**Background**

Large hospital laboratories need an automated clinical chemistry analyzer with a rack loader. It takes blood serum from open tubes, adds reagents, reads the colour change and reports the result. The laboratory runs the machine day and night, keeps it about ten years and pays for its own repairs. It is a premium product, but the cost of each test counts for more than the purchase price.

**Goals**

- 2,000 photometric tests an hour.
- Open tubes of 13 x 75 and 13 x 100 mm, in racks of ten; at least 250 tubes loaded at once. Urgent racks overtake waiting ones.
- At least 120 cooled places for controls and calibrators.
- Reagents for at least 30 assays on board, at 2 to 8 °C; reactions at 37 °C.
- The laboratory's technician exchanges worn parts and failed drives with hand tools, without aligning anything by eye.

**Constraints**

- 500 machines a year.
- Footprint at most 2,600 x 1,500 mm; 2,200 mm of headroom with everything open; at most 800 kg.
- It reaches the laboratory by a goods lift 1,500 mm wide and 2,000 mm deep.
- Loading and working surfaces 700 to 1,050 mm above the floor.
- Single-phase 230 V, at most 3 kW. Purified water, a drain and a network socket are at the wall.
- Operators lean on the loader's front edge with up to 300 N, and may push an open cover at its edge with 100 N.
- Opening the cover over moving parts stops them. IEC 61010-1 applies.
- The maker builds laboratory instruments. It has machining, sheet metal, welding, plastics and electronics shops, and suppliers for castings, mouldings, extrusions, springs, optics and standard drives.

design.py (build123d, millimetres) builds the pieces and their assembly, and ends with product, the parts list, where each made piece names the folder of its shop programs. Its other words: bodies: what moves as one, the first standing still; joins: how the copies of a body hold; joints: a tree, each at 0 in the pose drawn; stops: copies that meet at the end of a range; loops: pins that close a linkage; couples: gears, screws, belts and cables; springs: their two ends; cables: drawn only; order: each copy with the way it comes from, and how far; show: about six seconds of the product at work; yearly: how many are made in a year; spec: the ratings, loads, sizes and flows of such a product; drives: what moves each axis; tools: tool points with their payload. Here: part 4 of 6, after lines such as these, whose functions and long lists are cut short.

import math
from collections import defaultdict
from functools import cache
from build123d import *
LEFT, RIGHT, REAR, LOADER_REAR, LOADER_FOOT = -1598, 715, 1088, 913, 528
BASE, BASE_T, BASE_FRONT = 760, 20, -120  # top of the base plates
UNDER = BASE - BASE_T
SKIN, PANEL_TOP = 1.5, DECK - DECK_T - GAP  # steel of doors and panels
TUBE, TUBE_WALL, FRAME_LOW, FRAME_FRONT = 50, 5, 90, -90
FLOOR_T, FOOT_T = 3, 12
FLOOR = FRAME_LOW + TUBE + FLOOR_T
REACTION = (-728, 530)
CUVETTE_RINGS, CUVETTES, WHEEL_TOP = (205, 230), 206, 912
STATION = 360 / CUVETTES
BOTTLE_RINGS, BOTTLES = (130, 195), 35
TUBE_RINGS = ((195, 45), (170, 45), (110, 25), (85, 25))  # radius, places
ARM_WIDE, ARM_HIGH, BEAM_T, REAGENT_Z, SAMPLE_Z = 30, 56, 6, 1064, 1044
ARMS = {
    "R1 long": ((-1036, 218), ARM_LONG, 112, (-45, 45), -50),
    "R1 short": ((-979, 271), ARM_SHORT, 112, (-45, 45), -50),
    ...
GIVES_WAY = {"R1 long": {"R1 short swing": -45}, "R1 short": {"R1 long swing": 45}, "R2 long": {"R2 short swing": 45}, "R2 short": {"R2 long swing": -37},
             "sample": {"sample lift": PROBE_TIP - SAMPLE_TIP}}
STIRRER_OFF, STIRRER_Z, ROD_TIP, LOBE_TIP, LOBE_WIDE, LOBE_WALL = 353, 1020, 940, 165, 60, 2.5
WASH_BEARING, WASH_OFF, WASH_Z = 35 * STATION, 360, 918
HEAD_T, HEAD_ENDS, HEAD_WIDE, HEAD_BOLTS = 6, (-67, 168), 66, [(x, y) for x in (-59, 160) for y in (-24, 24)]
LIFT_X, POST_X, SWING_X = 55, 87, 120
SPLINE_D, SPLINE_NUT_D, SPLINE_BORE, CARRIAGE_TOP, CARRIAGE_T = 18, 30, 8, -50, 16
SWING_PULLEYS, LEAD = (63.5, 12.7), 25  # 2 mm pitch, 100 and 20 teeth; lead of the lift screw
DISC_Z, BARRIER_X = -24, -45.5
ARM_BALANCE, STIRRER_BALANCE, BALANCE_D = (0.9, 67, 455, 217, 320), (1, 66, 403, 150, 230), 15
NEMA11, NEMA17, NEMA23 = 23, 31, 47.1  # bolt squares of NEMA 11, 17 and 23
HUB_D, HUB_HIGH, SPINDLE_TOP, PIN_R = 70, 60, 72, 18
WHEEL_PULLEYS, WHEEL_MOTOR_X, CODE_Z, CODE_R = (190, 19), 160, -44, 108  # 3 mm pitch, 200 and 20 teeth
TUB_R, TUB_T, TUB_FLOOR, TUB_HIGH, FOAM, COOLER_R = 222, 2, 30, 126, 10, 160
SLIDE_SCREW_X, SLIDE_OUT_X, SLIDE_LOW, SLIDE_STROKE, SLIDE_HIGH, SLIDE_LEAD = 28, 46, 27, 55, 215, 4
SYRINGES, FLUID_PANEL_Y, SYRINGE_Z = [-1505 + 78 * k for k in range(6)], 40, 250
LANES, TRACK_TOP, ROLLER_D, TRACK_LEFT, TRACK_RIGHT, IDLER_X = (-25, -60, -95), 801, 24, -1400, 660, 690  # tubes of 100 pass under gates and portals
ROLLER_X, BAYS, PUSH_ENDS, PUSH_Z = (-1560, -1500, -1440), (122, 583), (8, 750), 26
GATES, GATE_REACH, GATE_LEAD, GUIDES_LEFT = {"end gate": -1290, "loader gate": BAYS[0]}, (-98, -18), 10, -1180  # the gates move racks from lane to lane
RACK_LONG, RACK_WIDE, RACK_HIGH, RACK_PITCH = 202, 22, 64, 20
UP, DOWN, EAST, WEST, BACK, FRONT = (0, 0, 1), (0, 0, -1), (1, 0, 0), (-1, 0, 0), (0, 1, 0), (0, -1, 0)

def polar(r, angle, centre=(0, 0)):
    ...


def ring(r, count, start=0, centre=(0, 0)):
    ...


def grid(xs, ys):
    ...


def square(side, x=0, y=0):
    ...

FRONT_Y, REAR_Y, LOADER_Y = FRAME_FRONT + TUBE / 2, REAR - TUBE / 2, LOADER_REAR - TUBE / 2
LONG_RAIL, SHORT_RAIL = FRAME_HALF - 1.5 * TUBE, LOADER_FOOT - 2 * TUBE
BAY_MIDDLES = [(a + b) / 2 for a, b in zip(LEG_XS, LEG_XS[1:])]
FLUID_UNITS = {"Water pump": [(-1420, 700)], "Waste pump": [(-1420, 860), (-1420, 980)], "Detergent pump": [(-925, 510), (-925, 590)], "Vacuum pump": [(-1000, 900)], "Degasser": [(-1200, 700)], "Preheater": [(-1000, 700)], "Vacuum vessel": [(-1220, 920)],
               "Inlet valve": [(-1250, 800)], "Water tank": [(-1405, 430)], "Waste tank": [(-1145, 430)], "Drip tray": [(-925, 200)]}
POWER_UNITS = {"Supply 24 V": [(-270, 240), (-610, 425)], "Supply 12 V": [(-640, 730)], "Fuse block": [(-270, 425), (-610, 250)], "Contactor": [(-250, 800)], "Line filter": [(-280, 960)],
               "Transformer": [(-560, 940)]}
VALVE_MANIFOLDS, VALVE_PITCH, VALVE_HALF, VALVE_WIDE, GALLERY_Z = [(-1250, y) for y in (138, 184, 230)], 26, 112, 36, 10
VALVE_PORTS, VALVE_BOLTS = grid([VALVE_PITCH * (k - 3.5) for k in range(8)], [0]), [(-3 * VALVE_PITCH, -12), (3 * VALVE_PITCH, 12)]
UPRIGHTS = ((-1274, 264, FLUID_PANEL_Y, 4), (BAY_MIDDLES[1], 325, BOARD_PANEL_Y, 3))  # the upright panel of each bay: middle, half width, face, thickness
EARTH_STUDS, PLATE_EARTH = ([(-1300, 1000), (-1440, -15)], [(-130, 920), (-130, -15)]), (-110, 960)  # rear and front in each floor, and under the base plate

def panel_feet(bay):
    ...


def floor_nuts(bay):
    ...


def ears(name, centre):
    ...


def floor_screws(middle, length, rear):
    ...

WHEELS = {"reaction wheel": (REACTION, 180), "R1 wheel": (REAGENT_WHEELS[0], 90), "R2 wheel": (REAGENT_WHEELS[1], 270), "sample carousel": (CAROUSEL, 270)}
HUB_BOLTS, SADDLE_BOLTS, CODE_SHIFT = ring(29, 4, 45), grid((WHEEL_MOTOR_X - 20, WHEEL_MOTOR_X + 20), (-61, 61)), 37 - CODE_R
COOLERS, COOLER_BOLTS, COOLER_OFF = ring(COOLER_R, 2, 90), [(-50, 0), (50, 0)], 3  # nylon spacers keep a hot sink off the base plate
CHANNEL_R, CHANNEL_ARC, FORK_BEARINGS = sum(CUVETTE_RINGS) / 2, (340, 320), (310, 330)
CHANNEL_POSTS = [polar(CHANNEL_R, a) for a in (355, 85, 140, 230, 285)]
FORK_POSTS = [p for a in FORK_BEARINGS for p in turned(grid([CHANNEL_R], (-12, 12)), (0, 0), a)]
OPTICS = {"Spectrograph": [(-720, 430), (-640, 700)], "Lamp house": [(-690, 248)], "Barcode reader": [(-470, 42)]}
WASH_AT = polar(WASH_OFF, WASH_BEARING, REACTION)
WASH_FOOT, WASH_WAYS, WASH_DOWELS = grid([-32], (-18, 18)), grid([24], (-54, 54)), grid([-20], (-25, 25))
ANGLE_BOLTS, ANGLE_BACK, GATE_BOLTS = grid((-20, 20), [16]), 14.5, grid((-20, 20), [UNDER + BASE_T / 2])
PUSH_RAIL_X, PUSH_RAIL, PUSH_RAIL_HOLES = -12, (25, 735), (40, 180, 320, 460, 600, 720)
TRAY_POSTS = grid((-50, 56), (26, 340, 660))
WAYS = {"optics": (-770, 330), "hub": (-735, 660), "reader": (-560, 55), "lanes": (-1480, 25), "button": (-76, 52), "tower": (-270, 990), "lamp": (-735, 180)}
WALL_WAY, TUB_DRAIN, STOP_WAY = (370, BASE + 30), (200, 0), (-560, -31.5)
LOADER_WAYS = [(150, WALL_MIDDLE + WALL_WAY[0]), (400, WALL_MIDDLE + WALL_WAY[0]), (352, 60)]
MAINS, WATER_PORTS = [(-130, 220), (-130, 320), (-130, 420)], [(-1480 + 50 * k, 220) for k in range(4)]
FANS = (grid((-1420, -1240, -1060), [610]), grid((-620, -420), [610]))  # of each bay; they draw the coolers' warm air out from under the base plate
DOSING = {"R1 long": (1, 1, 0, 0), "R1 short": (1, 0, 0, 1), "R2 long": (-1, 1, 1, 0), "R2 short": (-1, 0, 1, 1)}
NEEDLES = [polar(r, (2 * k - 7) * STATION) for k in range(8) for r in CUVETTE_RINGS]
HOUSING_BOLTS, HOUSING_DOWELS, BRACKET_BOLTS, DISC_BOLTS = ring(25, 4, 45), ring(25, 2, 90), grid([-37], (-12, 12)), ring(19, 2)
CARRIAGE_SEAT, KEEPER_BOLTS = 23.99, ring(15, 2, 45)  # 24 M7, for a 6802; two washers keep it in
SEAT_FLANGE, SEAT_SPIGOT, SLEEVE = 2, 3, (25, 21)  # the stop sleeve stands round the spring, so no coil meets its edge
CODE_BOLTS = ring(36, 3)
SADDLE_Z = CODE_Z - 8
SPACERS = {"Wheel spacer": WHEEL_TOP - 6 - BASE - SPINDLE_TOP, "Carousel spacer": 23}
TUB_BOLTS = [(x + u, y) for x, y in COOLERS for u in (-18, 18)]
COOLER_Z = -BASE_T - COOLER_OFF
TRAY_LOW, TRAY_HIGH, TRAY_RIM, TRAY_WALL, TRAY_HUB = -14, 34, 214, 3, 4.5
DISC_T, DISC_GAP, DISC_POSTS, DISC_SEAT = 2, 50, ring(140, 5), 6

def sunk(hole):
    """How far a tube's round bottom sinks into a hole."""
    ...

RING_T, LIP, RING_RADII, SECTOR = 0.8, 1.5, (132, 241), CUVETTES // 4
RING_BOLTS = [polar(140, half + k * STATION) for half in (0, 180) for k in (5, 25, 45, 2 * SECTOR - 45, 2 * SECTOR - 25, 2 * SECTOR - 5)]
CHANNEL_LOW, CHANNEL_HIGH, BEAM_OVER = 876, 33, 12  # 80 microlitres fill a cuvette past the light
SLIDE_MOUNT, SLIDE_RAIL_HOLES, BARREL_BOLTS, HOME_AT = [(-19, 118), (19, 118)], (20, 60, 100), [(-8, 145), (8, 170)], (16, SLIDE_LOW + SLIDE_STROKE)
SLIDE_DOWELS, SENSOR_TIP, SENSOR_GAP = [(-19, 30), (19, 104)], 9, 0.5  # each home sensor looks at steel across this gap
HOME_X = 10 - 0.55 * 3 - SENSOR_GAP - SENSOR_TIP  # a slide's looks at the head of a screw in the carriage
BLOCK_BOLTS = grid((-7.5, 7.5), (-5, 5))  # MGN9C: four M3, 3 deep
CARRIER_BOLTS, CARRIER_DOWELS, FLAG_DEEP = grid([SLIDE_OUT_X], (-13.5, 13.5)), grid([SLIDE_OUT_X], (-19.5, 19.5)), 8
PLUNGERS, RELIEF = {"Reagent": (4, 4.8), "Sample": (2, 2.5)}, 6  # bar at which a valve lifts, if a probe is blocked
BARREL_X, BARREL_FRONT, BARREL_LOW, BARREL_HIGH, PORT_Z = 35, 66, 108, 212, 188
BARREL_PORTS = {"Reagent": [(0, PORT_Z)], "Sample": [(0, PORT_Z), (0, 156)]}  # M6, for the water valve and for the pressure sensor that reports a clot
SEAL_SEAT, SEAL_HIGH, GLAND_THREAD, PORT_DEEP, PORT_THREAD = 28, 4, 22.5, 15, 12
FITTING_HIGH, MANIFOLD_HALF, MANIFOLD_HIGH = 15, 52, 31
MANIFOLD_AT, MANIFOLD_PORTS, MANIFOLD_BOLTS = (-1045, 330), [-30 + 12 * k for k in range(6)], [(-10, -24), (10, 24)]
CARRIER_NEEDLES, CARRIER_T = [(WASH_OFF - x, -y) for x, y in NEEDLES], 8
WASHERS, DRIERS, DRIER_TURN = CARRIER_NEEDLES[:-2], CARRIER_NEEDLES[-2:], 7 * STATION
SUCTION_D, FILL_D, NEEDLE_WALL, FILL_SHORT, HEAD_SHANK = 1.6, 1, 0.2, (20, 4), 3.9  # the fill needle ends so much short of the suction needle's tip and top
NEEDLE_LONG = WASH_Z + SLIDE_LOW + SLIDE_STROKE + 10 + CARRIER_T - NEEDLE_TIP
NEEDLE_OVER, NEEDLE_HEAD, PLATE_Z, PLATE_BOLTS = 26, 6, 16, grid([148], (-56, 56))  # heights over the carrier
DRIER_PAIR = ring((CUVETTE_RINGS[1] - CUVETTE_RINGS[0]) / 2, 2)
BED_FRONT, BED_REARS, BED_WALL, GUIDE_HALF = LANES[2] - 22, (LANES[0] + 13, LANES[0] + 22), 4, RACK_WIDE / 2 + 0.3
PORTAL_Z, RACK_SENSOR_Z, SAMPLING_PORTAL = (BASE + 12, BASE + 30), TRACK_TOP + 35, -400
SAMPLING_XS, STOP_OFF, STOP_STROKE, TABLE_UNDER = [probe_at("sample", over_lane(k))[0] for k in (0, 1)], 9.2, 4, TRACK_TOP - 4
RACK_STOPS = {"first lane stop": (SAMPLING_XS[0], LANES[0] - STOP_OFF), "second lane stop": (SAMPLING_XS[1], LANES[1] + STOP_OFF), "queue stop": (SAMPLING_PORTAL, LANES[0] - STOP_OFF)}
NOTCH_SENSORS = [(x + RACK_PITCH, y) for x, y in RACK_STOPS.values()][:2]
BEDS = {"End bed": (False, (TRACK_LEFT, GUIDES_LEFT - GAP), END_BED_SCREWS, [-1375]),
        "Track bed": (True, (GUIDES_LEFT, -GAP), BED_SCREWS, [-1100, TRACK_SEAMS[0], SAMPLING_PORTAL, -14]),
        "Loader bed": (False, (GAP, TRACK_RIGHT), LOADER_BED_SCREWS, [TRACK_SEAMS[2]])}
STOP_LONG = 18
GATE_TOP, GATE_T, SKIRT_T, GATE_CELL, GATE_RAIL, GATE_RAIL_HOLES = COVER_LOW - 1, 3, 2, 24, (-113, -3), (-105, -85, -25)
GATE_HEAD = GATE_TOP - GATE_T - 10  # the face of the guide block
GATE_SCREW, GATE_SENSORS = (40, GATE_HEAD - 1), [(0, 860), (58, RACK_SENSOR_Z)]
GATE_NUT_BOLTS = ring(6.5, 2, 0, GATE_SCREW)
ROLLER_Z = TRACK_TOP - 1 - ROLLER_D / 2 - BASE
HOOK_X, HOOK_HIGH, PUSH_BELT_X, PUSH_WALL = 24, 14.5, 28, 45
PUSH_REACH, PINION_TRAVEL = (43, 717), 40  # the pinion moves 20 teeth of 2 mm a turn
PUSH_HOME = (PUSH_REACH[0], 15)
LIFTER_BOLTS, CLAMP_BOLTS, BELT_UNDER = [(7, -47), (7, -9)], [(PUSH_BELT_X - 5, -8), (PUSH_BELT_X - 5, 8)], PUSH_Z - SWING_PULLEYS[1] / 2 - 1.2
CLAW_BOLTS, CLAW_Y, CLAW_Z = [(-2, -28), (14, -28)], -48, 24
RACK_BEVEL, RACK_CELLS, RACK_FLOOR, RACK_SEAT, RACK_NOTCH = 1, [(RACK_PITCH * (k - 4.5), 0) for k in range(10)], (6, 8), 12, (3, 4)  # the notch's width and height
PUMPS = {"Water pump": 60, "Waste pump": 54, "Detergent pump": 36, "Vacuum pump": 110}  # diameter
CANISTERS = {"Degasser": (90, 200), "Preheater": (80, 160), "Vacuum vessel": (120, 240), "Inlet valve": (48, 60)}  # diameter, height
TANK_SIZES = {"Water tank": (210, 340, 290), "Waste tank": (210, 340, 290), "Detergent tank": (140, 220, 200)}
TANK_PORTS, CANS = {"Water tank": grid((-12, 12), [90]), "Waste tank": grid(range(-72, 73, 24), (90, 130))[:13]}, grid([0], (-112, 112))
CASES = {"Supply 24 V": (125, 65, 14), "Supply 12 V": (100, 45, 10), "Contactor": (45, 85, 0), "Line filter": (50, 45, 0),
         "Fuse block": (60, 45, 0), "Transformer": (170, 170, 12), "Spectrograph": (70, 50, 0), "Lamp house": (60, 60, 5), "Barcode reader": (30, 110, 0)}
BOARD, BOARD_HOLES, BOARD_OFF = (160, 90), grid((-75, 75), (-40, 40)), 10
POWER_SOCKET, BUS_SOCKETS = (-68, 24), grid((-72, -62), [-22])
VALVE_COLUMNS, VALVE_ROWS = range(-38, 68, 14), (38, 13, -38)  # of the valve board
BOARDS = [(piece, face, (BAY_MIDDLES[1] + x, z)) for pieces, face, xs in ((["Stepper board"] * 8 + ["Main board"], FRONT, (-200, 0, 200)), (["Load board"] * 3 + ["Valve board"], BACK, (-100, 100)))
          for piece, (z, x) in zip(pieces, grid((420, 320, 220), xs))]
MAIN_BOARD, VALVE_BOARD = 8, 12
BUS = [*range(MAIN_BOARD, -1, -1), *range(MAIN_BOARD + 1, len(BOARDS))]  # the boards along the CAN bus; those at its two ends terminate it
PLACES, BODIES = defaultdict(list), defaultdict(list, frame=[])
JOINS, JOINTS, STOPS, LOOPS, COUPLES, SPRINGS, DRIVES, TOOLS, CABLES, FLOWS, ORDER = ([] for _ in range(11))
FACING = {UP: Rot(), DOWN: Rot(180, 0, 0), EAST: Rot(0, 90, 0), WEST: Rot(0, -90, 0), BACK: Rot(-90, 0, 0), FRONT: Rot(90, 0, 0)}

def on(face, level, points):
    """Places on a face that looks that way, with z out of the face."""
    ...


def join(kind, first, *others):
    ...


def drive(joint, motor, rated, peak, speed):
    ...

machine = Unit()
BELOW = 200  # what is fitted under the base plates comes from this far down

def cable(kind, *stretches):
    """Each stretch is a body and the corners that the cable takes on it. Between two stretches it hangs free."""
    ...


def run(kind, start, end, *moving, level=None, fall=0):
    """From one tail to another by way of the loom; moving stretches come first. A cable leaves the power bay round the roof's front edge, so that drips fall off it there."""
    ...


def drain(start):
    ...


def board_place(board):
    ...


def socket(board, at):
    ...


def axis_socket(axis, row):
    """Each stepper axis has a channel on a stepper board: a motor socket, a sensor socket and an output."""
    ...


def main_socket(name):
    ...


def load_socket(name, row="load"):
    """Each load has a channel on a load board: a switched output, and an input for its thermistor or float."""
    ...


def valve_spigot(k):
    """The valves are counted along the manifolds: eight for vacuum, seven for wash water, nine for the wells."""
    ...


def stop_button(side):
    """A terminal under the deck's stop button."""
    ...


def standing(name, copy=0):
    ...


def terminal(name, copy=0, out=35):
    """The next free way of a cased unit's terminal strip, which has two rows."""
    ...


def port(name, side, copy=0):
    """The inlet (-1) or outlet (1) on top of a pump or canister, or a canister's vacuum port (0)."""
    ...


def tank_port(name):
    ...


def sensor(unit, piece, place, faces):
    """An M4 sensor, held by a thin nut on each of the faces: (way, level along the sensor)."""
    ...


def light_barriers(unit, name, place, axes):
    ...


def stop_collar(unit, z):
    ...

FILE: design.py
def swing_and_lift(name, pivot, turn, aim, height, shaft, swing, lift, speeds, home=0, **lifting):
    """One drive on the base plate. Its shaft carries the body called name, at that height and heading; swung to home, the vane's edge stands in its barrier."""
    unit = machine.part(Pos(*pivot, BASE) * Rot(0, 0, turn), name + " drive")
    hub, carriage, twist = name + " spline nut", name + " carriage", Rot(0, 0, aim - turn)
    top = height - BASE - SHAFTS[shaft]
    join("press", unit.put("Head plate"), *unit.put_all("Dowel 3x10", on(UP, 0, HOUSING_DOWELS)))
    balance, kind = (ARM_BALANCE, "Arm") if name in ARMS else (STIRRER_BALANCE, "Stirrer")
    unit.put(kind + " guide post", Pos(POST_X, 0, 0), DOWN)
    unit.screws("Screw M5x16", UP, HEAD_T, [(POST_X, 0)])

    head = unit.part(name=name + " bearing head")
    nut = head.put("Spline nut", twist, body=hub)
    upper = head.bearing("6806", Pos(0, 0, HEAD_T + 21), hub, "frame", DOWN, 70)
    head.put("Bearing spacer", Pos(0, 0, HEAD_T + 7), DOWN)
    lower = head.bearing("6806", Pos(0, 0, HEAD_T), hub, "frame", DOWN)
    housing = head.put("Spline housing", Pos(0, 0, HEAD_T))
    join("press", nut, upper[0], lower[0])
    join("press", housing, upper[1], lower[1])
    unit.fit(head)
    unit.screws("Screw M4x14", DOWN, 0, HOUSING_BOLTS)

    face = lambda x: Pos(x, 0, HEAD_T) * FACING[DOWN]
    swinger = unit.motor("Stepper 42", "Stepper 42 shaft", face(SWING_X), name + " swing motor", UP)
    lifter = unit.motor("Lift stepper", "Lift screw", face(LIFT_X), name + " lift motor", UP, 230)
    unit.screws("Screw M3x10", DOWN, 0, square(NEMA17, LIFT_X))
    unit.put_all("Wide washer", on(DOWN, 0, square(NEMA17, SWING_X)), DOWN, 10)
    unit.screws("Screw M3x10", DOWN, -0.8, square(NEMA17, SWING_X))
    pinion = unit.put("Pinion 20", Pos(SWING_X, 0, -6) * FACING[DOWN], DOWN, body=name + " swing motor")
    unit.screws("Set screw M3x6", FRONT, -8, [(SWING_X, -2.5)], name + " swing motor")
    clocked = unit.part(Rot(0, 0, -home))
    pulley = clocked.put("Swing pulley", way=DOWN, body=hub)
    clocked.screws("Set screw M4x8", BACK, 23, [(0, -19.5)], hub)
    belt = unit.wind("Swing belt", Pos(0, 0, -13))
    clocked.put("Swing disc", Pos(0, 0, DISC_Z - 0.8), DOWN, body=hub)
    clocked.screws("Screw M3x6", DOWN, DISC_Z - 0.8, DISC_BOLTS, hub)

    light_barriers(unit, name, Location(), (name + " swing", name + " lift"))
    unit.screws("Screw M3x8", UP, HEAD_T, BRACKET_BOLTS)
    for x, axis in ((SWING_X, " swing"), (LIFT_X, " lift")):
        run("motor", unit.tail((x, -23.2, 50), (x, -50, 50), (x, -36, 12), (x, -36, -30)), axis_socket(name + axis, "motor"))

    high = stop_collar(unit, top + lift[1])
    rider = unit.part(Pos(0, 0, top), name + " rider")
    sled = rider.put("Carriage", body=carriage)
    bush = rider.put("Guide bush", Pos(POST_X, 0, -CARRIAGE_T), body=carriage)
    lead_nut = rider.put("Lift nut", Pos(LIFT_X, 0, 0) * Rot(0, 0, 90), body=carriage)
    rider.screws("Screw M3x10", UP, 3.5, ring(8, 2, 0, (LIFT_X, 0)), carriage)
    thrust = rider.bearing("6802", Pos(0, 0, -5), name, carriage)
    rider.put_all("Wide washer", on(UP, 0, KEEPER_BOLTS), UP, 10, carriage)
    rider.screws("Screw M3x6", UP, 0.8, KEEPER_BOLTS, carriage)
    spline = rider.put(shaft, twist, body=name)
    clip = rider.put("Retaining ring 15", Pos(0, 0, -6), DOWN, body=name)
    join("press", sled, bush, thrust[1])
    join("press", spline, thrust[0])
    join("snap", clip, spline)
    unit.fit(rider, DOWN, 400)
    seat = top - CARRIAGE_T - balance[3]
    spring = unit.put(kind + " balance spring", Pos(POST_X, 0, seat), DOWN, 330)
    cup = unit.part(Pos(POST_X, 0, seat), name + " spring cup")
    foot = cup.put("Spring seat")
    low = cup.put(f"Stop sleeve {balance[3] + lift[0] + SEAT_SPIGOT}", Pos(0, 0, -SEAT_SPIGOT))
    join("glue", foot, low)
    unit.fit(cup, DOWN, 200)
    stop_collar(unit, seat - SEAT_SPIGOT - SEAT_FLANGE - 8)
    SPRINGS.append({"copy": spring, "from": ["frame", unit.point(POST_X, 0, seat)], "to": [carriage, unit.point(POST_X, 0, top - CARRIAGE_T)]})
    machine.fit(unit, UP, 340)
    machine.part(unit.at).screws("Screw M5x16", UP, HEAD_T, HEAD_BOLTS)

    unit.joint(name + " lift", "slide", "frame", carriage, (POST_X, 0, top), UP, lift, **lifting)
    unit.joint(name + " swing", "hinge", carriage, name, (0, 0, top), UP, swing, **({"after": GIVES_WAY[name]} if name in GIVES_WAY else {}))
    unit.joint(hub, "hinge", "frame", hub, (0, 0, 20), UP)
    STOPS.extend({"joint": name + " lift", "at": end, "between": [sled, stop]} for end, stop in zip(lift, (low, high)))
    COUPLES.append({"follows": hub, "drive": name + " swing", "ratio": 1, "between": [nut, spline], "unit": True})
    COUPLES.append({"follows": name + " swing motor", "drive": hub, "between": [pinion, pulley], "belt": belt})
    COUPLES.append({"follows": name + " lift motor", "drive": name + " lift", "ratio": 360 / LEAD, "between": [lifter[1], lead_nut], "unit": True})
    drive(name + " swing", swinger, 1.5, 2, speeds[0])
    drive(name + " lift", lifter, 45, 65, speeds[1])
    return machine.part(Pos(*pivot, height) * Rot(0, 0, aim))


SHAFTS = {"Spline shaft": REAGENT_Z - BASE - CARRIAGE_TOP, "Short spline shaft": STIRRER_Z - BASE - CARRIAGE_TOP}


def frame(name, xs, rear, rail, cross, length):
    """A welded frame, with its feet and casters."""
    unit, levels = machine.part(name=name), (FRAME_LOW + TUBE / 2, UNDER - TUBE / 2)
    before = None
    for x in xs:
        outer = x in (xs[0], xs[-1])
        if before:
            rails = [unit.put_all(rail, [Pos(x - (length + TUBE) / 2, y, z) for z in levels], EAST) for y in (FRONT_Y, rear)]
        front = unit.put("Leg", Pos(x, FRONT_Y, 0), EAST)
        ties = unit.put_all(cross, [Pos(x, (FRONT_Y + rear) / 2, z) * Rot(0, 0, 90) for z in levels[:1 + outer]], EAST)
        legs = [front, unit.put("Leg", Pos(x, rear, 0), EAST)]
        for k, leg in enumerate(legs):
            join("weld", leg, *ties)
            if before:
                join("weld", leg, *rails[k])
                join("weld", before[k], *rails[k])
            if outer:
                plate = unit.put("Foot plate", Pos(x, (FRONT_Y, rear)[k], FRAME_LOW) * Rot(0, 0, 180 * k), DOWN)
                join("weld", plate, leg, ties[0])
        before = legs
    corners = [Pos(x, y, 0) * Rot(0, 0, 180 * k) for x in (xs[0], xs[-1]) for k, y in enumerate((FRONT_Y, rear))]
    unit.put_all("Thin nut M12", [corner * Pos(0, 0, FRAME_LOW - FOOT_T - 6) for corner in corners], DOWN)
    unit.put_all("Foot", corners, DOWN)
    unit.put_all("Caster", [corner * Pos(0, 110, 0) for corner in corners], DOWN)
    return unit


def floor(piece, middle, length, rear, nuts=()):
    unit = machine.part(name=piece.lower() + " with nuts") if nuts else machine
    tray = unit.lay(piece)
    if nuts:
        join("press", *unit.step([tray], UP, 60), *unit.put_all("Clinch nut M5", on(DOWN, FLOOR - FLOOR_T, nuts), DOWN, 10))
    machine.along(["@" + machine.close(unit) if nuts else tray], (0, 0, 5), (0, -1300, 0))
    machine.screws("Screw M5x8", UP, FLOOR, floor_screws(middle, length, rear))


def earth_stud(place, screw, travel=None):
    """A tag and a toothed washer under a screw of their own; it gives the wire's first corners."""
    unit = machine.part(place)
    unit.put("Earth tag", travel=travel or 10)
    unit.put("Toothed washer", Pos(0, 0, 1), travel=travel or 10)
    unit.screws(screw, UP, 1.6, [(0, 0)], travel=travel)
    return unit.tail((0, 18, 3), (0, 44, 3))


def floor_earth(at):
    return machine.tail((at[0], at[1] + 18, FLOOR + 3), (at[0], at[1] + 40, FLOOR + 3))


def bolt_down(units, level):
    for name, centres in units.items():
        machine.put_all(name, [Pos(*centre, level) for centre in centres], UP, 700)
        machine.screws("Screw M5x10" if level == FLOOR else "Screw M5x12", UP, level + 3, [p for centre in centres for p in ears(name, centre)])


def slide(parent, name, place, at, speed, dowels=False):
    """Bracket, rail, stepper and carriage; at is how far the carriage stands over its lowest place."""
    unit, z, body = parent.part(place, name + " slide"), SLIDE_LOW + at, name
    unit.put("Slide bracket")
    unit.step([unit.lay("Short rail", Plane.YZ.location), unit.lay("Short rail block", Pos(0, 0, z) * Plane.YZ.location, body)], UP, 220)
    unit.screws("Screw M3x6", EAST, 3, grid([0], SLIDE_RAIL_HOLES))
    sensor(unit, "Home sensor", on(EAST, HOME_X, [HOME_AT])[0], [(UP, -HOME_X)])
    motor = unit.motor("Slide stepper", "Slide screw", Pos(SLIDE_SCREW_X, 0, 0), name + " motor", DOWN, 110)
    unit.screws("Screw M3x8", UP, 3, square(NEMA17, SLIDE_SCREW_X))
    rider = unit.part(Pos(0, 0, z), name + " rider")
    sled = rider.put("Slide carriage", body=body)
    rider.screws("Flag screw M3x6", WEST, 10, [(HOME_AT[0], 0)], body)
    if dowels:
        join("press", sled, *rider.put_all("Dowel 4x12", on(UP, 4, CARRIER_DOWELS), body=body))
    nut = rider.put("Slide nut", Pos(SLIDE_SCREW_X, 0, 10) * Rot(0, 0, 90), body=body)
    rider.screws("Screw M3x10", UP, 13.5, ring(8, 2, 0, (SLIDE_SCREW_X, 0)), body)
    unit.fit(rider, UP, 200)
    unit.screws("Screw M3x30", EAST, 38, [(y, z + v) for y, v in BLOCK_BOLTS], body, 50)
    unit.joint(name, "slide", "frame", body, (6, 0, z), UP, (-at, SLIDE_STROKE - at))
    COUPLES.append({"follows": name + " motor", "drive": name, "ratio": -360 / SLIDE_LEAD, "between": [motor[1], nut], "unit": True})
    drive(name, motor, 100, 200, speed)
    return unit, rider


def syringe(parent, name, kind, x, at=14):
    unit, _ = slide(parent, name, Pos(x, FLUID_PANEL_Y - 3, SYRINGE_Z) * Rot(0, 0, -90), at, 50)
    unit.put(kind + " plunger", Pos(SLIDE_OUT_X, 0, SLIDE_LOW + at + 10), body=name)
    unit.put_all("Standoff M3x35", on(EAST, 0, BARREL_BOLTS), EAST, 6)
    barrel = unit.part(name=name + " barrel")
    barrel.put(kind + " syringe body")
    barrel.put(kind + " plunger seal", Pos(SLIDE_OUT_X, 0, BARREL_LOW + SEAL_SEAT - SEAL_HIGH), DOWN)
    barrel.put(kind + " gland screw", Pos(SLIDE_OUT_X, 0, BARREL_LOW), DOWN)
    barrel.put("Tube fitting", Pos(SLIDE_OUT_X, 0, BARREL_HIGH))
    barrel.put("Valve", on(EAST, BARREL_FRONT, [(0, PORT_Z)])[0], EAST)
    for y, z in BARREL_PORTS[kind][1:]:
        barrel.put("Pressure sensor", on(EAST, BARREL_FRONT, [(y, z)])[0], EAST)
        run("sensor", unit.tail((BARREL_FRONT + 25, y, z), (BARREL_FRONT + 58, y, z)), axis_socket(name, "sensor"))
    unit.fit(barrel)
    unit.screws("Screw M3x35", EAST, BARREL_FRONT, BARREL_BOLTS)
    parent.fit(unit, FRONT)
    parent.part(Pos(x, FLUID_PANEL_Y - 3, SYRINGE_Z)).screws("Screw M4x8", FRONT, 0, SLIDE_MOUNT)
    run("motor", unit.tail((SLIDE_SCREW_X, 23.2, -44), (SLIDE_SCREW_X, 46, -44)), axis_socket(name, "motor"))
    run("sensor", unit.tail((HOME_X - 3, *HOME_AT), (-30, *HOME_AT)), axis_socket(name, "sensor"))
    run("load", unit.tail((BARREL_FRONT + 30, 0, PORT_Z + 11)), axis_socket(name, "output"))
    FLOWS.append({"of": "water", "bar": RELIEF, "in": unit.point(BARREL_FRONT, 0, PORT_Z), "out": unit.point(SLIDE_OUT_X, 0, BARREL_HIGH + FITTING_HIGH - 1)})
    SYRINGE_OUTLETS.append(unit.tail((SLIDE_OUT_X, 0, BARREL_HIGH + FITTING_HIGH)))
    return unit.tail((BARREL_FRONT + 7, 16, PORT_Z), (BARREL_FRONT + 7, 40, PORT_Z))


SYRINGE_OUTLETS = []


def fluid_bay():
    floor("Wet floor", BAY_MIDDLES[0], LONG_RAIL, REAR_Y, floor_nuts(0))
    bolt_down(FLUID_UNITS, FLOOR)
    join("rests", "Drip tray-1", *standing("Drip tray").put_all("Detergent tank", on(UP, 3, CANS), UP, 700))
    panel = machine.part(name="syringe panel")
    panel.put("Fluid panel")
    inlets = [syringe(panel, f"syringe {k + 1}", "Reagent" if k < len(DOSING) else "Sample", x) for k, x in enumerate(SYRINGES)]
    manifold = panel.part(on(FRONT, FLUID_PANEL_Y, [MANIFOLD_AT])[0])
    manifold.put("Manifold")
    manifold.screws("Screw M4x35", UP, MANIFOLD_HIGH, MANIFOLD_BOLTS)
    manifold.put_all("Tube fitting", on(UP, MANIFOLD_HIGH, grid([0], MANIFOLD_PORTS)))
    for way in (FRONT, BACK):
        manifold.put("Hose fitting", on(way, MANIFOLD_HALF * way[1], [(0, 10)])[0], way)
    machine.along(["@" + machine.close(panel)], (0, 0, 10), (0, -400, 0))
    machine.screws("Screw M5x10", UP, FLOOR + UPRIGHTS[0][3], panel_feet(0))
    for inlet, y in zip(inlets, MANIFOLD_PORTS):
        outlet = manifold.tail((0, y, MANIFOLD_HIGH + FITTING_HIGH), (0, y, BARREL_FRONT + 10))
        cable("tube", ("frame", outlet + [Vector(inlet[1].X, inlet[1].Y, outlet[0].Z)] + inlet[::-1]))
    valve_manifolds()
    plumbing(manifold)


def valve_manifolds():
    for k, (centre, open_ends) in enumerate(zip(VALVE_MANIFOLDS, ([EAST], [EAST, WEST], [WEST]))):
        unit = machine.part(Pos(*centre, FLOOR), f"valve manifold {k + 1}")
        unit.put("Valve manifold")
        unit.put_all("Valve", on(UP, MANIFOLD_HIGH, VALVE_PORTS))
        for way in (WEST, EAST):
            unit.put("Gallery fitting" if way in open_ends else "Gallery plug", on(way, VALVE_HALF * way[0], [(0, GALLERY_Z)])[0], way)
        machine.fit(unit, UP, 700)
        machine.part(unit.at).screws("Screw M5x40", UP, MANIFOLD_HIGH, VALVE_BOLTS, travel=60)
        for (x, y), column in zip(VALVE_PORTS, VALVE_COLUMNS):
            run("sensor", unit.tail((x, y, MANIFOLD_HIGH + 45)), socket(VALVE_BOARD, (column, VALVE_ROWS[k])))


def gallery(manifold, way):
    end = way[0] * (VALVE_HALF + FITTING_HIGH)
    return machine.part(Pos(*VALVE_MANIFOLDS[manifold], FLOOR + GALLERY_Z)).tail((end, 0, 0), (end + 40 * way[0], 0, 0))


def rear_tail(x, z, deep, out=40):
    return machine.tail((x, REAR + SKIN - deep, z), (x, REAR + SKIN - deep - out, z))


def plumbing(manifold):
    """Water: inlet, valve, tank, pump, degasser, heater, manifold, and from there the syringes' valves and the two valve manifolds that feed wells and wash needles.
    Wells and tubs drain by their fall into the waste tank; the needles suck through the third into the vacuum vessel. Each of the two has its pump and its outlet.
    A station's two needles share a valve, and detergent joins the water of the first two stations; the Y pieces are left out"""
    inlet, dilute, strong, vent = (rear_tail(x, z, 22) for x, z in WATER_PORTS)
    end, tray = MANIFOLD_HALF + FITTING_HIGH, standing("Drip tray")
    can_top = TANK_SIZES["Detergent tank"][2] + 3
    for start, finish in ((inlet, port("Inlet valve", -1)), (port("Inlet valve", 1), tank_port("Water tank")), (tank_port("Water tank"), port("Water pump", -1)), (port("Water pump", 1), port("Degasser", -1)),
                          (port("Degasser", 1), port("Preheater", -1)), (port("Preheater", 1), manifold.tail((0, end, 10))), (manifold.tail((0, -end, 10), (0, -end - 40, 10), (0, -end - 40, 100)), gallery(1, EAST)),
                          (gallery(0, EAST), port("Vacuum vessel", -1)), (port("Degasser", 0), port("Vacuum vessel", 0)), (port("Vacuum vessel", 1), port("Vacuum pump", -1)), (port("Vacuum pump", 1), vent),
                          (tank_port("Waste tank"), port("Waste pump", -1)), (port("Waste pump", 1), dilute),
                          (standing("Vacuum vessel").tail((-74, 0, 30), (-115, 0, 30)), port("Waste pump", -1, 1)), (port("Waste pump", 1, 1), strong)):
        run("hose", start, finish)
    cable("hose", ("frame", gallery(1, WEST) + gallery(2, WEST)[::-1]))
    for k, (x, y) in enumerate(CANS):
        run("hose", tray.tail((x, y, can_top + 24)), port("Detergent pump", -1, k))
        run("line", port("Detergent pump", 1, k), valve_spigot(len(VALVE_PORTS) + k))
        run("sensor", tray.tail((x + 45, y, can_top)), main_socket(f"detergent float {k + 1}"))
    run("sensor", standing("Water tank").tail((45, 0, TANK_SIZES["Water tank"][2])), main_socket("water float"))
    run("sensor", standing("Waste tank").tail((45, 0, TANK_SIZES["Waste tank"][2])), load_socket("waste pump 1", "sensor"))
    run("sensor", standing("Vacuum vessel").tail((0, 35, CANISTERS["Vacuum vessel"][1])), load_socket("waste pump 2", "sensor"))
    run("load", standing("Inlet valve").tail((0, 14, CANISTERS["Inlet valve"][1])), load_socket("inlet valve"))
    run("power", standing("Preheater").tail((0, 22, CANISTERS["Preheater"][1])), load_socket("preheater"))
    for name, d in PUMPS.items():
        for k in range(len(FLUID_UNITS[name])):
            start = standing(name, k).tail((-20, 0, d + 8))
            if name == "Vacuum pump":
                run("mains", start, terminal("Contactor"))
            else:
                run("load", start, load_socket(f"{name.lower()} {k + 1}"))


def power_bay():
    floor("Dry floor", BAY_MIDDLES[1], LONG_RAIL, REAR_Y, floor_nuts(1))
    bolt_down(POWER_UNITS, FLOOR)
    panel = machine.part(name="board panel")
    panel.put("Board panel")
    for k, (piece, *_) in enumerate(BOARDS):
        board = panel.part(board_place(k))
        board.put_all("Standoff M3x10", on(UP, -BOARD_OFF, BOARD_HOLES))
        board.put(piece)
        board.screws("Screw M3x6", UP, 1.6, BOARD_HOLES)
    machine.fit(panel, UP, 700)
    machine.screws("Screw M5x10", UP, FLOOR + UPRIGHTS[1][3], panel_feet(1))
    for at in EARTH_STUDS[0] + EARTH_STUDS[1]:
        earth_stud(Pos(*at, FLOOR), "Screw M5x8")
    supply_wiring()


def supply_wiring():
    (x, inlet), (_, breaker), (_, network) = MAINS
    cable("mains", ("frame", rear_tail(x - 8, inlet, 24, 70) + rear_tail(x - 8, breaker - 7, 40, 54)[::-1]))
    cable("earth", ("frame", rear_tail(x + 10, inlet, 24, 40) + floor_earth(EARTH_STUDS[1][0])[::-1]))
    run("earth", floor_earth(EARTH_STUDS[0][1])[:1] + machine.tail((EARTH_STUDS[0][1][0], 20, FLOOR + 8), (-1010, 20, FLOOR + 8)), floor_earth(EARTH_STUDS[1][1]))
    run("mains", rear_tail(x + 8, breaker + 7, 40, 110), terminal("Line filter", out=45), level=260)
    run("mains", terminal("Line filter", out=45), terminal("Transformer", out=45), level=300)
    for start, end in ((("Transformer",), ("Supply 24 V", 0)), (("Transformer",), ("Supply 12 V",)), (("Transformer",), ("Contactor",)), (("Contactor",), ("Supply 24 V", 1))):
        run("mains", terminal(*start, out=45), terminal(*end, out=45))
    for copy in (0, 1):
        for kind, level in (("feeder", 240), ("return", 250)):
            run(kind, terminal("Supply 24 V", copy), terminal("Fuse block", copy), level=level)
    run("sensor", terminal("Supply 12 V"), stop_button(-1))  # the contactor's coil, out
    run("sensor", terminal("Contactor"), terminal("Supply 12 V"))  # and back
    for k in range(len(BOARDS)):
        run("power", terminal("Fuse block", int(k < MAIN_BOARD)), socket(k, POWER_SOCKET))
        if k:
            run("sensor", socket(BUS[k - 1], BUS_SOCKETS[1]), socket(BUS[k], BUS_SOCKETS[0]))
    for name, end in (("contactor", terminal("Contactor")), ("network", rear_tail(x, network, 30))):
        run("sensor", main_socket(name), end)
    for k, (x, z) in enumerate(FANS[0] + FANS[1]):
        run("load", rear_tail(x + 52, z - 25, 25 + SKIN), load_socket(f"fan {k + 1}"))


def wheel_hub(name, disc, ratings, way_out=()):
    centre, turn = WHEELS[name]
    unit, rotor = machine.part(Pos(*centre, BASE) * Rot(0, 0, turn)), name + " motor"
    hub = unit.part(name=name + " hub")
    spindle = hub.put("Spindle", body=name)
    pin = hub.put("Dowel 5x10", Pos(PIN_R + 2, 0, SPINDLE_TOP - 6), body=name)
    seal = hub.put("Hub seal", Pos(0, 0, HUB_HIGH), DOWN, 130, name)
    upper = hub.bearing("6005", Pos(0, 0, HUB_HIGH - 12), name, "frame", DOWN, 130)
    hub.put("Hub spacer", Pos(0, 0, 12), DOWN, 130, name)
    housing = hub.put("Hub housing", way=DOWN, travel=130)
    lower = hub.bearing("6005", Location(), name, "frame", DOWN, 80)
    join("press", spindle, pin, seal, upper[0], lower[0])
    join("press", housing, upper[1], lower[1])
    unit.fit(hub)
    unit.screws("Screw M5x30", DOWN, -BASE_T, HUB_BOLTS, travel=BELOW)
    wheel = unit.part(name=name + " pulley")
    pulley = wheel.put("Wheel pulley", body=name)
    wheel.put(disc, Pos(0, 0, CODE_Z - 0.8), DOWN, body=name)
    wheel.screws("Screw M3x6", DOWN, CODE_Z - 0.8, CODE_BOLTS, name)
    machine.along(["@" + unit.close(wheel)], (0, 0, -BELOW), *way_out)
    unit.put("End washer", Pos(0, 0, CODE_Z - 16), DOWN, BELOW, name)
    unit.screws("Screw M8x20", DOWN, CODE_Z - 16, [(0, 0)], name, BELOW)
    unit.along([unit.lay("Set screw M5x12", on(BACK, 22.5, [(0, CODE_Z - 7)])[0], name)], (0, 16, 0), (0, 0, -BELOW))
    light_barriers(unit, name, Pos(CODE_SHIFT, 0, -BASE_T), [name])
    unit.screws("Screw M3x25", UP, 0, [(x + CODE_SHIFT, y) for x, y in BRACKET_BOLTS])
    saddle = unit.part(name=name + " saddle")
    saddle.put("Motor saddle")
    motor = saddle.motor("Stepper 56", "Stepper 56 shaft", Pos(WHEEL_MOTOR_X, 0, SADDLE_Z), rotor, DOWN)
    saddle.screws("Screw M4x8", UP, SADDLE_Z + 3, square(NEMA23, WHEEL_MOTOR_X))
    pinion = saddle.put("Wheel pinion", Pos(WHEEL_MOTOR_X, 0, CODE_Z + 1), body=rotor)
    saddle.screws("Set screw M3x8", BACK, 6.35 / 2 + 7.5, [(WHEEL_MOTOR_X, CODE_Z - 1)], rotor)
    unit.fit(saddle, DOWN, 140)
    unit.screws("Screw M5x12", DOWN, -BASE_T - 3, SADDLE_BOLTS, travel=BELOW)
    run("motor", unit.tail((WHEEL_MOTOR_X, 30.2, SADDLE_Z - 52), (WHEEL_MOTOR_X, 62, SADDLE_Z - 52)), axis_socket(name, "motor"))
    belt = unit.wind("Wheel belt", Pos(0, 0, CODE_Z + 2.5))
    unit.joint(name, "hinge", "frame", name, (0, 0, 30), UP)
    COUPLES.append({"follows": rotor, "drive": name, "between": [pinion, pulley], "belt": belt})
    drive(name, motor, *ratings)
    return unit


def cold_tub(unit, name):
    for k, centre in enumerate(COOLERS):
        cooler = unit.part(Pos(*centre, 0))
        cooler.put_all("Cooler spacer", on(DOWN, -BASE_T, COOLER_BOLTS), DOWN, 150)
        cooler.put("Cooler", way=DOWN, travel=150)
        cooler.screws("Screw M5x20", DOWN, COOLER_Z - 6, COOLER_BOLTS, travel=BELOW)
        for kind, row, x in (("power", "load", 35), ("sensor", "sensor", -35)):
            run(kind, cooler.tail((x, 35, COOLER_Z - 65)), load_socket(f"{name} cooler {k + 1}", row))
    tub = unit.part(Pos(0, 0, TUB_FLOOR), name + " tub")
    shell = tub.put("Cold tub")
    join("glue", shell, tub.put("Drain spigot", Pos(*TUB_DRAIN, 0), DOWN), tub.put("Foam floor", way=DOWN), *(tub.part(Rot(0, 0, turn)).put("Foam jacket", way=BACK) for turn in (0, 180)))
    unit.fit(tub)
    unit.screws("Screw M4x10", UP, TUB_FLOOR + TUB_T, TUB_BOLTS)
    join("press", f"Hub housing-{len(PLACES['Hub housing'])}", unit.put("Tub seal", Pos(0, 0, TUB_FLOOR + TUB_T)))
    drain(unit.tail((*TUB_DRAIN, TUB_FLOOR - 22)))


BOTTLE_SHIFT = {"R1 wheel": -3, "R2 wheel": 3}  # places between a test's inner and outer bottle


def reagent_wheel(name):
    unit = wheel_hub(name, "Reagent code disc", (6, 11, 270))
    cold_tub(unit, name)
    top = unit.part(Pos(0, 0, SPINDLE_TOP))
    tray = top.put("Reagent tray", travel=120, body=name)
    top.put("Tray knob", Pos(0, 0, TRAY_HUB), body=name)
    for piece, shift in (("Inner bottle", 0), ("Outer bottle", BOTTLE_SHIFT[name])):
        join("rests", tray, *top.put_all(piece, [Rot(0, 0, 360 * (k + shift) / BOTTLES) * Pos(0, 0, TRAY_LOW + TRAY_WALL) for k in range(0, BOTTLES, 5)], UP, 110, name))
    TOOLS.append({"on": tray, "at": top.point(0, 0, 0), "payload_kg": 7})


def raised_disc(unit, name, piece):
    top = SPINDLE_TOP + SPACERS[piece]
    join("press", unit.put(piece, Pos(0, 0, SPINDLE_TOP), body=name), unit.put("Dowel 5x10", Pos(PIN_R + 2, 0, top - 8), body=name))
    return top


def sample_carousel(name="sample carousel"):
    unit = wheel_hub(name, "Sample code disc", (6, 11, 180), [(-20, 0, 0), (0, -600, 0)])
    cold_tub(unit, name)
    top = unit.part(Pos(0, 0, raised_disc(unit, name, "Carousel spacer")))
    tray = top.part(name="sample tray")
    lower = tray.put("Lower sample disc", Pos(0, 0, -DISC_GAP - DISC_T), body=name)
    tray.put_all("Standoff M4x50", on(UP, -DISC_GAP, DISC_POSTS), body=name)
    tray.put_all("Nut M4", on(DOWN, -DISC_GAP - DISC_T, DISC_POSTS), DOWN, 10, name)
    tray.put("Upper sample disc", body=name)
    tray.screws("Button screw M4x8", UP, DISC_T, DISC_POSTS, name)
    unit.fit(tray, UP, 130)
    top.put("Carousel knob", Pos(0, 0, DISC_T), body=name)
    places = on(UP, -DISC_GAP - sunk(DISC_SEAT), ring(TUBE_RINGS[0][0], 9))
    join("rests", lower, *top.put_all("Sample tube", places[:6], UP, 120, name), *top.put_all("Long sample tube", places[6:], UP, 120, name))
    TOOLS.append({"on": lower, "at": top.point(0, 0, -DISC_GAP), "payload_kg": 1.5})


def through(way, z):
    """Over to a hole in the base plate, and down it."""
    return machine.tail((*polar(7, 137 * len(CABLES), WAYS[way]), z))


def optics_wiring(fixed):
    for k, bearing in enumerate(FORK_BEARINGS):
        fork = fixed.part(Rot(0, 0, bearing) * Pos(CHANNEL_R, 0, CHANNEL_LOW) * Rot(0, 0, 180 * k))
        ends = fork.tail((0, 0, -10)), standing("Lamp house").tail((-10 + 20 * k, 22, CASES["Lamp house"][1]))
        run("fibre", *(ends if k else ends[::-1]), level=CHANNEL_LOW - 26 - 5 * k)
        run("fibre", fork.tail((37, 0, BEAM_OVER), (58, 0, BEAM_OVER)), standing("Spectrograph", k).tail((30, 0, CASES["Spectrograph"][1])), level=CHANNEL_LOW - 38)
    for name, copy, way, end in (("Spectrograph", 0, "optics", main_socket("spectrograph 1")), ("Spectrograph", 1, "hub", main_socket("spectrograph 2")),
                                 ("Barcode reader", 0, "reader", main_socket("barcode reader")), ("Lamp house", 0, "lamp", terminal("Supply 12 V"))):
        start = terminal(name, copy, 15)
        run("load" if name == "Lamp house" else "sensor", start + through(way, start[0].Z), end)
    for kind, row, angle in (("power", "load", 260), ("sensor", "sensor", 257)):
        start = fixed.tail((*polar(CHANNEL_R + 23.5, angle), CHANNEL_LOW + 16), (*polar(CHANNEL_R + 50, angle), CHANNEL_LOW + 16), (*polar(CHANNEL_R + 50, angle), BASE + 70))
        run(kind, start + through("optics", BASE + 70), load_socket("foil heater", row))


def reaction_unit(name="reaction wheel"):
    unit, fixed = wheel_hub(name, "Reaction code disc", (8, 11, 240)), machine.part(Pos(*REACTION, 0))
    bolt_down(OPTICS, BASE)
    fixed.put_all("Standoff M4x116", on(UP, BASE, CHANNEL_POSTS + FORK_POSTS))
    channel = fixed.put("Heated channel", Pos(0, 0, CHANNEL_LOW))
    join("glue", channel, fixed.put("Foil heater", Pos(0, 0, CHANNEL_LOW)))
    for k, bearing in enumerate(FORK_BEARINGS):
        fork = fixed.part(Rot(0, 0, bearing) * Pos(CHANNEL_R, 0, CHANNEL_LOW) * Rot(0, 0, 180 * k), f"photometer {k + 1}")
        join("glue", fork.put("Photometer fork"), fork.put("Prism ferrule", way=DOWN))
        fork.put("Collimator", on(EAST, 27, [(0, BEAM_OVER)])[0], EAST)
        fixed.fit(fork)
    optics_wiring(fixed)
    fixed.screws("Button screw M4x40", UP, CHANNEL_LOW + CHANNEL_HIGH, CHANNEL_POSTS + FORK_POSTS)
    wheel = unit.part(Pos(0, 0, raised_disc(unit, name, "Wheel spacer") + 6), "cuvette wheel")
    wheel.put("Reaction wheel", Pos(0, 0, -6), body=name)
    cuvette_ring = wheel.put("Cuvette ring", body=name)
    wheel.put("Ring spacer", Pos(0, 0, RING_T), body=name)
    join("rests", cuvette_ring, *wheel.put_all("Cuvette", [Rot(0, 0, k * STATION) * Pos(r, 0, RING_T) for r in CUVETTE_RINGS for k in range(CUVETTES)], UP, 32, name))
    sides = (Pos(0, 0, RING_T + LIP), Rot(0, 0, 2 * SECTOR * STATION) * Pos(0, 0, 2 * RING_T + LIP) * FACING[DOWN])
    wheel.put_all("Cuvette retainer", [Rot(0, 0, half) * side for half in (0, 180) for side in sides], body=name)
    wheel.screws("Button screw M4x8", UP, 2 * RING_T + LIP, RING_BOLTS, name)
    unit.fit(wheel)
    unit.put("End washer", Pos(0, 0, WHEEL_TOP - BASE), body=name)
    unit.screws("Screw M8x90", UP, WHEEL_TOP - BASE + 3, [(0, 0)], name)


def wash_slide(name="wash head"):
    stand = machine.part(Pos(*WASH_AT, BASE) * Rot(0, 0, WASH_BEARING + 180))
    post = stand.part(name="wash stand with dowels")
    join("press", post.put("Wash stand"), *post.part(Pos(0, 0, WASH_Z - BASE)).put_all("Dowel 5x10", on(WEST, 0, SLIDE_DOWELS), WEST))
    stand.fit(post)
    stand.screws("Screw M5x16", UP, 4, WASH_FOOT)
    unit, rider = slide(stand, name, Pos(0, 0, WASH_Z - BASE), SLIDE_STROKE, 100, True)
    stand.along(["@" + stand.close(unit)], (8, 0, 0), (0, 0, 300))
    stand.part(Pos(0, 0, WASH_Z - BASE)).screws("Screw M4x8", EAST, 0, SLIDE_MOUNT)
    x, y = WASH_WAYS[1]
    run("motor", unit.tail((SLIDE_SCREW_X, 23.2, -44), (SLIDE_SCREW_X + 5, y + 7, -44)), axis_socket(name, "motor"))
    run("sensor", unit.tail((HOME_X - 3, *HOME_AT), (-24, *HOME_AT), (-24, HOME_AT[0], -30), (-24, y - 4, -70), (x - 9, y, -100)), axis_socket(name, "sensor"))
    return machine.part(rider.at * Pos(0, 0, 10))

def wash_head(slide_top, name="wash head"):
    """Eight stations for each ring. Seven have a needle that sucks and a shorter one that fills, each with its own tube; the last dries."""
    unit = slide_top.part(name="needle carrier")
    unit.put("Wash carrier", body=name)
    top = unit.part(Pos(0, 0, CARRIER_T))

    def pipe(k, fills, *corners):
        way = polar(3.5 if fills else 6, 45 * k, WASH_WAYS[CARRIER_NEEDLES[k][1] > 0])
        run("tube", unit.tail((*way, -10)), valve_spigot(len(VALVE_PORTS) * fills + k // 2), (name, top.part(Pos(*CARRIER_NEEDLES[k])).tail(*corners)))

    for k, place in enumerate(on(UP, 0, WASHERS)):
        needle, sucks, fills, end = top.part(place, f"needle {k + 1}"), (FILL_D + 0.02) / 2, -(SUCTION_D + 0.02) / 2, NEEDLE_OVER - FILL_SHORT[1]
        join("solder", needle.put("Needle head", body=name), needle.put("Suction needle", Pos(sucks, 0, -NEEDLE_LONG), UP, 110, name), needle.put("Fill needle", Pos(fills, 0, FILL_SHORT[0] - NEEDLE_LONG), UP, 110, name))
        top.fit(needle, UP, 90)
        pipe(k, False, (sucks, 0, NEEDLE_OVER), (sucks, 0, NEEDLE_OVER + 12))
        pipe(k, True, (fills, 0, end), (fills - 3, 0, NEEDLE_OVER + 12))
    driers = top.part(Pos(*(sum(v) / 2 for v in zip(*DRIERS))) * Rot(0, 0, DRIER_TURN), "driers")
    join("solder", driers.put("Drier head", body=name), *driers.put_all("Drying needle", on(UP, -NEEDLE_LONG, DRIER_PAIR), UP, 110, name))
    top.fit(driers, UP, 90)
    top.put_all("Wiper", [Pos(*p, -NEEDLE_LONG) * Rot(0, 0, DRIER_TURN) for p in DRIERS], DOWN, 12, name)
    for k in range(len(WASHERS), len(NEEDLES)):
        pipe(k, False, (0, 0, NEEDLE_OVER), (0, 0, NEEDLE_OVER + 12))
    # At the end of the stroke the needles meet the cuvettes' floors and ride up on their springs; they are listed on the carrier's body
    top.put_all("Probe spring", on(UP, NEEDLE_HEAD, CARRIER_NEEDLES), UP, 30, name)
    top.put_all("Plate spacer", on(UP, 0, PLATE_BOLTS), UP, 30, name)
    top.put("Needle plate", Pos(0, 0, PLATE_Z), body=name)
    top.screws("Screw M3x30", UP, PLATE_Z + SKIN, PLATE_BOLTS, name)
    unit.put_all("Nut M3", on(DOWN, 0, PLATE_BOLTS), DOWN, 10, name)
    slide_top.fit(unit)
    slide_top.screws("Screw M3x12", UP, CARRIER_T, CARRIER_BOLTS, name)


def rack_stops(bed):
    def lead(kind, x, y, z, end):
        low = BASE + 4 + 2 * (len(CABLES) % 3)
        run(kind, machine.tail((x, y, z), (x, y, low), (*polar(4.5, 72 * len(CABLES), STOP_WAY), low)), end)

    for k, (name, at) in enumerate(RACK_STOPS.items()):
        place = Pos(*at, TABLE_UNDER)
        pair = bed.step([bed.lay("Stop solenoid", place), bed.lay("Stop pin", place, name)], DOWN, 60)
        bed.joint(name, "slide", "frame", name, (*at, TABLE_UNDER - 3), UP, (0, STOP_STROKE))
        drive(name, pair, 1.5, 3, 100)
        lead("load", at[0], at[1] + math.copysign(4, sum(LANES[:2]) / 2 - at[1]), TABLE_UNDER - STOP_LONG, axis_socket(f"lane {k + 1}", "output"))
    for k, (x, y) in enumerate(NOTCH_SENSORS):
        z = TRACK_TOP - 1 - SENSOR_TIP
        sensor(bed, "Notch sensor", Pos(x, y, z), [(DOWN, TABLE_UNDER - z)])
        lead("sensor", x, y, z - 3, axis_socket(f"lane {k + 1}", "sensor"))


def track():
    """The first lane takes racks to the probe, the second lets urgent ones pass, and the third brings them back."""
    portals = []
    for piece, (guides, _, screws, xs) in reversed(BEDS.items()):
        unit, bolts = machine.part(name=piece.lower() + " with portals"), grid(xs, PORTAL_Z)
        unit.put(piece)
        portals = unit.put_all("Portal", [Pos(x, 0, 0) for x in xs]) + portals
        unit.screws("Button screw M4x6", FRONT, BED_FRONT - SKIN, bolts)
        if guides:
            y = BED_REARS[1] + 1
            sensor(unit, "Rack sensor", on(FRONT, y, [(SAMPLING_PORTAL, RACK_SENSOR_Z)])[0], [(UP, 1), (DOWN, 1 - SKIN)])
            start = machine.tail((SAMPLING_PORTAL, y + 3, RACK_SENSOR_Z), (SAMPLING_PORTAL, 11, RACK_SENSOR_Z), (SAMPLING_PORTAL, 11, BASE + 12), (WAYS["reader"][0], 11, BASE + 12))
            run("sensor", start + through("reader", BASE + 12), axis_socket("lane 1", "sensor"))
            rack_stops(unit)
        else:
            unit.put_all("Portal spacer", on(BACK, BED_REARS[0], bolts), EAST)
        unit.screws("Button screw M4x6" if guides else "Button screw M4x16", BACK, BED_REARS[1] + SKIN, bolts)
        machine.fit(unit, UP, 200)
        machine.screws("Screw M4x25", DOWN, UNDER, screws, travel=BELOW)
    for k in (2, 1, 0):
        name, x = f"lane {k + 1}", ROLLER_X[k]
        lane = machine.part(Pos(0, LANES[k] - ANGLE_BACK, BASE))
        unit = lane.part(Pos(x, 0, 0), name + " drive")
        unit.put("Motor angle")
        motor = unit.motor("Stepper 42", "Stepper 42 shaft", on(BACK, 0, [(0, ROLLER_Z)])[0] * Rot(0, 0, 90), name, FRONT, socket=90)
        unit.screws("Screw M3x8", BACK, 3, square(NEMA17, 0, ROLLER_Z))
        roller = unit.put("Drive roller", on(BACK, ANGLE_BACK, [(0, ROLLER_Z)])[0] * Rot(0, 0, 90), BACK, body=name)
        unit.screws("Set screw M3x8", WEST, -10, [(ANGLE_BACK, ROLLER_Z)], name)
        lane.fit(unit)
        lane.screws("Screw M4x12", UP, 3, [(x + u, v) for u, v in ANGLE_BOLTS])
        lane.put("Idler angle", Pos(IDLER_X, 0, 0))
        lane.screws("Screw M4x12", UP, 3, [(IDLER_X + u / 2, v) for u, v in ANGLE_BOLTS])
        place = on(BACK, 3, [(IDLER_X, ROLLER_Z)])[0]
        idler = lane.step([lane.lay("Lane idler stud", place), lane.lay("Lane idler", place * Pos(0, 0, 3.5), name + " idler")], BACK, 10)
        lane.along([lane.lay("Thin nut M5", on(FRONT, 0, [(IDLER_X, ROLLER_Z)])[0])], (0, -4, 0), (0, 0, 40))
        belt = lane.wind(f"Lane belt {k + 1}", Pos(x, ANGLE_BACK - 7.5, ROLLER_Z) * FACING[BACK])
        lane.joint(name + " idler", "hinge", "frame", name + " idler", (IDLER_X, ANGLE_BACK, ROLLER_Z), BACK)
        COUPLES.append({"follows": name + " idler", "drive": name, "between": [idler[1], roller], "belt": belt})
        drive(name, motor, 0.3, 0.45, 1400)
        start = unit.tail((0, -44, ROLLER_Z + 23.2), (0, -44, ROLLER_Z + 60))
        run("motor", start + through("lanes", start[1].Z), axis_socket(name, "motor"))
        if k < len(SAMPLING_XS):  # a rack stands with its third tube under the probes
            rack(("Grey rack", "Red rack")[k], Pos(SAMPLING_XS[k] - RACK_CELLS[2][0], LANES[k], TRACK_TOP), belt, [("Sample tube", "Long sample tube")[k]] * 4)
    return portals


def gate(name, x, at=LANES[1]):
    unit, face, rotor = machine.part(Pos(x, 0, 0), name + " unit"), BASE_FRONT - GATE_T, name + " motor"
    hanging, outside = Pos(0, 0, GATE_TOP - GATE_T) * Rot(0, 180, 0), GATE_CELL / 2 + SKIRT_T
    unit.put("Gate stand")
    unit.step([unit.lay("Gate rail", hanging), unit.lay("Gate rail block", Pos(0, at, 0) * hanging, name)], DOWN, 30)
    unit.screws("Screw M3x6", DOWN, GATE_TOP - GATE_T - 3, grid([0], GATE_RAIL_HOLES))
    motor = unit.motor("Gate stepper", "Gate screw", on(BACK, face, [GATE_SCREW])[0], rotor, FRONT, 130)
    unit.screws("Screw M2.5x6", BACK, BASE_FRONT, square(NEMA11, *GATE_SCREW))
    sensing = GATE_REACH[0] - outside - SENSOR_GAP - SENSOR_TIP
    for piece, place in zip(("Home sensor", "Rack sensor"), on(BACK, sensing, GATE_SENSORS)):
        sensor(unit, piece, place, [(UP, BASE_FRONT - sensing)])
    rider = unit.part(Pos(0, at, 0), name + " rider")
    rider.put("Gate skirt", body=name)
    nut = rider.put("Gate nut", on(FRONT, -outside, [GATE_SCREW])[0] * Rot(0, 0, 90), FRONT, body=name)
    rider.screws("Button screw M3x6", FRONT, -outside - 3.5, GATE_NUT_BOLTS, name)
    unit.fit(rider, BACK)
    unit.put("Gate skirt", Pos(0, at, 0) * Rot(0, 0, 180), BACK, 100, name)
    unit.screws("Button screw M3x4", DOWN, GATE_HEAD - SKIRT_T, [(u, at + v) for u, v in BLOCK_BOLTS], name)
    machine.fit(unit, UP, 200)
    machine.part(unit.at).screws("Screw M5x12", FRONT, face, GATE_BOLTS)
    unit.joint(name, "slide", "frame", name, (0, at, GATE_HEAD + 5), BACK, [end - at for end in GATE_REACH])
    COUPLES.append({"follows": rotor, "drive": name, "ratio": -360 / GATE_LEAD, "between": [motor[1], nut], "unit": True})
    drive(name, motor, 15, 25, 100)
    u, v = WAYS["lanes"] if x < 0 else LOADER_WAYS[2]
    starts = [(GATE_SCREW[0], face - 28, GATE_SCREW[1] - 16), *((a, sensing - 3, b) for a, b in GATE_SENSORS)]
    sockets = (axis_socket(name, "motor"), axis_socket(name, "sensor"), axis_socket("lane 2" if x < 0 else "lane 3", "sensor"))
    for k, ((a, y, z), end) in enumerate(zip(starts, sockets)):
        over, low, out = u - x + 5 * (k - 1), RACK_SENSOR_Z - 15 - 5 * k, face - 28 + 5 * k
        corners = [(a, y, z), *[(a, out, z)] * (k > 0), (a, out, low), (over, out, low), (over, out, GATE_HEAD + 3), (over, v + 6, GATE_HEAD + 3)]
        run("sensor" if k else "motor", unit.tail(*corners), end)


def pusher(name, bay, at):
    unit, (start, end) = machine.part(Pos(bay, 0, BASE)), PUSH_ENDS
    rotor, lift, wall = name + " motor", name + " claw", PUSH_WALL - 2
    channel = unit.part(name=name + " channel")
    channel.put("Pusher channel")
    motor = channel.motor("Stepper 42", "Stepper 42 shaft", on(WEST, PUSH_WALL, [(end, PUSH_Z)])[0], rotor, EAST)
    channel.screws("Screw M3x8", WEST, wall, square(NEMA17, end, PUSH_Z))
    pinion = channel.put("Pinion 20", on(WEST, wall - 8, [(end, PUSH_Z)])[0], WEST, 30, rotor)
    channel.screws("Set screw M3x6", BACK, end + 8, [(wall - 4.5, PUSH_Z)], rotor)
    place = on(WEST, wall, [(start, PUSH_Z)])[0]
    idler = channel.step([channel.lay("Pusher idler stud", place), channel.lay("Pusher idler", place * Pos(0, 0, 8), name + " idler")], WEST, 10)
    channel.put("Thin nut M5", on(EAST, PUSH_WALL, [(start, PUSH_Z)])[0], EAST)
    sensor(channel, "Home sensor", on(WEST, PUSH_WALL + 3, [PUSH_HOME])[0], [(UP, 5), (DOWN, 3)])
    unit.fit(channel)
    unit.step([unit.lay("Long rail", Pos(PUSH_RAIL_X, 0, 2)), unit.lay("Long rail block", Pos(PUSH_RAIL_X, at, 2), name)], UP, 60)
    unit.screws("Screw M3x12", UP, 5, grid([PUSH_RAIL_X], PUSH_RAIL_HOLES))
    rider = unit.part(Pos(0, at, 0))
    rider.put("Pusher carriage", body=name)
    rider.screws("Screw M3x8", UP, 18, [(PUSH_RAIL_X + x, y) for x, y in BLOCK_BOLTS], name)
    belt = unit.wind("Pusher belt", Pos(PUSH_BELT_X, start, PUSH_Z) * Plane.YZ.location)
    clamp = rider.along([rider.lay("Belt clamp", body=name)], (-12, 0, 0), (0, 0, 50))[0]
    rider.screws("Screw M3x10", UP, 23, CLAMP_BOLTS, name)
    lifter = rider.step([rider.lay("Lifter", Pos(0, 0, 18), name), rider.lay("Lifter table", Pos(0, 0, 18), lift)], UP, 60)
    rider.screws("Screw M3x6", UP, 20, LIFTER_BOLTS, name)
    rider.put("Claw", Pos(0, 0, CLAW_Z), body=lift)
    rider.screws("Screw M3x5", UP, CLAW_Z + SKIN, CLAW_BOLTS, lift)
    table = unit.part(Pos(0, 0, -BASE), name + " tray")
    tray = table.put("Rack tray")
    join("press", tray, *table.put_all("Tray leg", on(UP, BASE, TRAY_POSTS)))
    unit.fit(table)
    unit.screws("Screw M4x30", DOWN, -BASE_T, TRAY_POSTS, travel=BELOW)
    x, y = LOADER_WAYS[bay == BAYS[1]]
    run("motor", unit.tail((PUSH_WALL + 44, end + 23.2, PUSH_Z), (PUSH_WALL + 44, y + 3, PUSH_Z), (x - bay, y + 3, PUSH_Z)), axis_socket(name, "motor"))
    run("sensor", unit.tail((PUSH_WALL + 6, *PUSH_HOME), (PUSH_WALL + 53, *PUSH_HOME), (PUSH_WALL + 53, y - 3, PUSH_Z - 1), (x - bay, y - 3, PUSH_Z - 1)), axis_socket(name, "sensor"))
    run("load", unit.tail((-32, 380, 4), (-32, end + 24, 4), (-32, y - 3, PUSH_Z + 4), (x - bay, y - 3, PUSH_Z + 4)), axis_socket(name, "output"), (name, rider.tail((-3, -18, 20), (-3, -18, 30), (-32, -18, 30), (-32, -32, 30))))
    unit.joint(name, "slide", "frame", name, (PUSH_RAIL_X, at, 8), BACK, (PUSH_REACH[0] - at, PUSH_REACH[1] - at))
    unit.joint(lift, "slide", name, lift, (6, at - 28, 14), UP, (0, 8))
    unit.joint(name + " idler", "hinge", "frame", name + " idler", (PUSH_BELT_X + 3, start, PUSH_Z), WEST)
    COUPLES.append({"follows": name + " idler", "drive": rotor, "between": [idler[1], pinion], "belt": belt})
    COUPLES.append({"follows": rotor, "drive": name, "ratio": -360 / PINION_TRAVEL, "between": [pinion, clamp], "belt": belt})
    drive(name, motor, 30, 60, 100)
    drive(lift, lifter, 8, 12, 50)
    return tray


def rack(piece, place, bearer, tubes=()):
    unit = machine.part(place, f"{piece.lower()} {len(PLACES[piece]) + 1} with spring")
    body = unit.put(piece)
    join("glue", body, unit.put("Rack spring", Pos(0, 0, RACK_HIGH), travel=20))
    machine.fit(unit, UP, 130)
    join("rests", bearer, body)
    for tube, cell in zip(tubes, RACK_CELLS):
        join("rests", body, machine.put(tube, place * Pos(*cell, RACK_FLOOR[1] - sunk(RACK_SEAT)), travel=130))
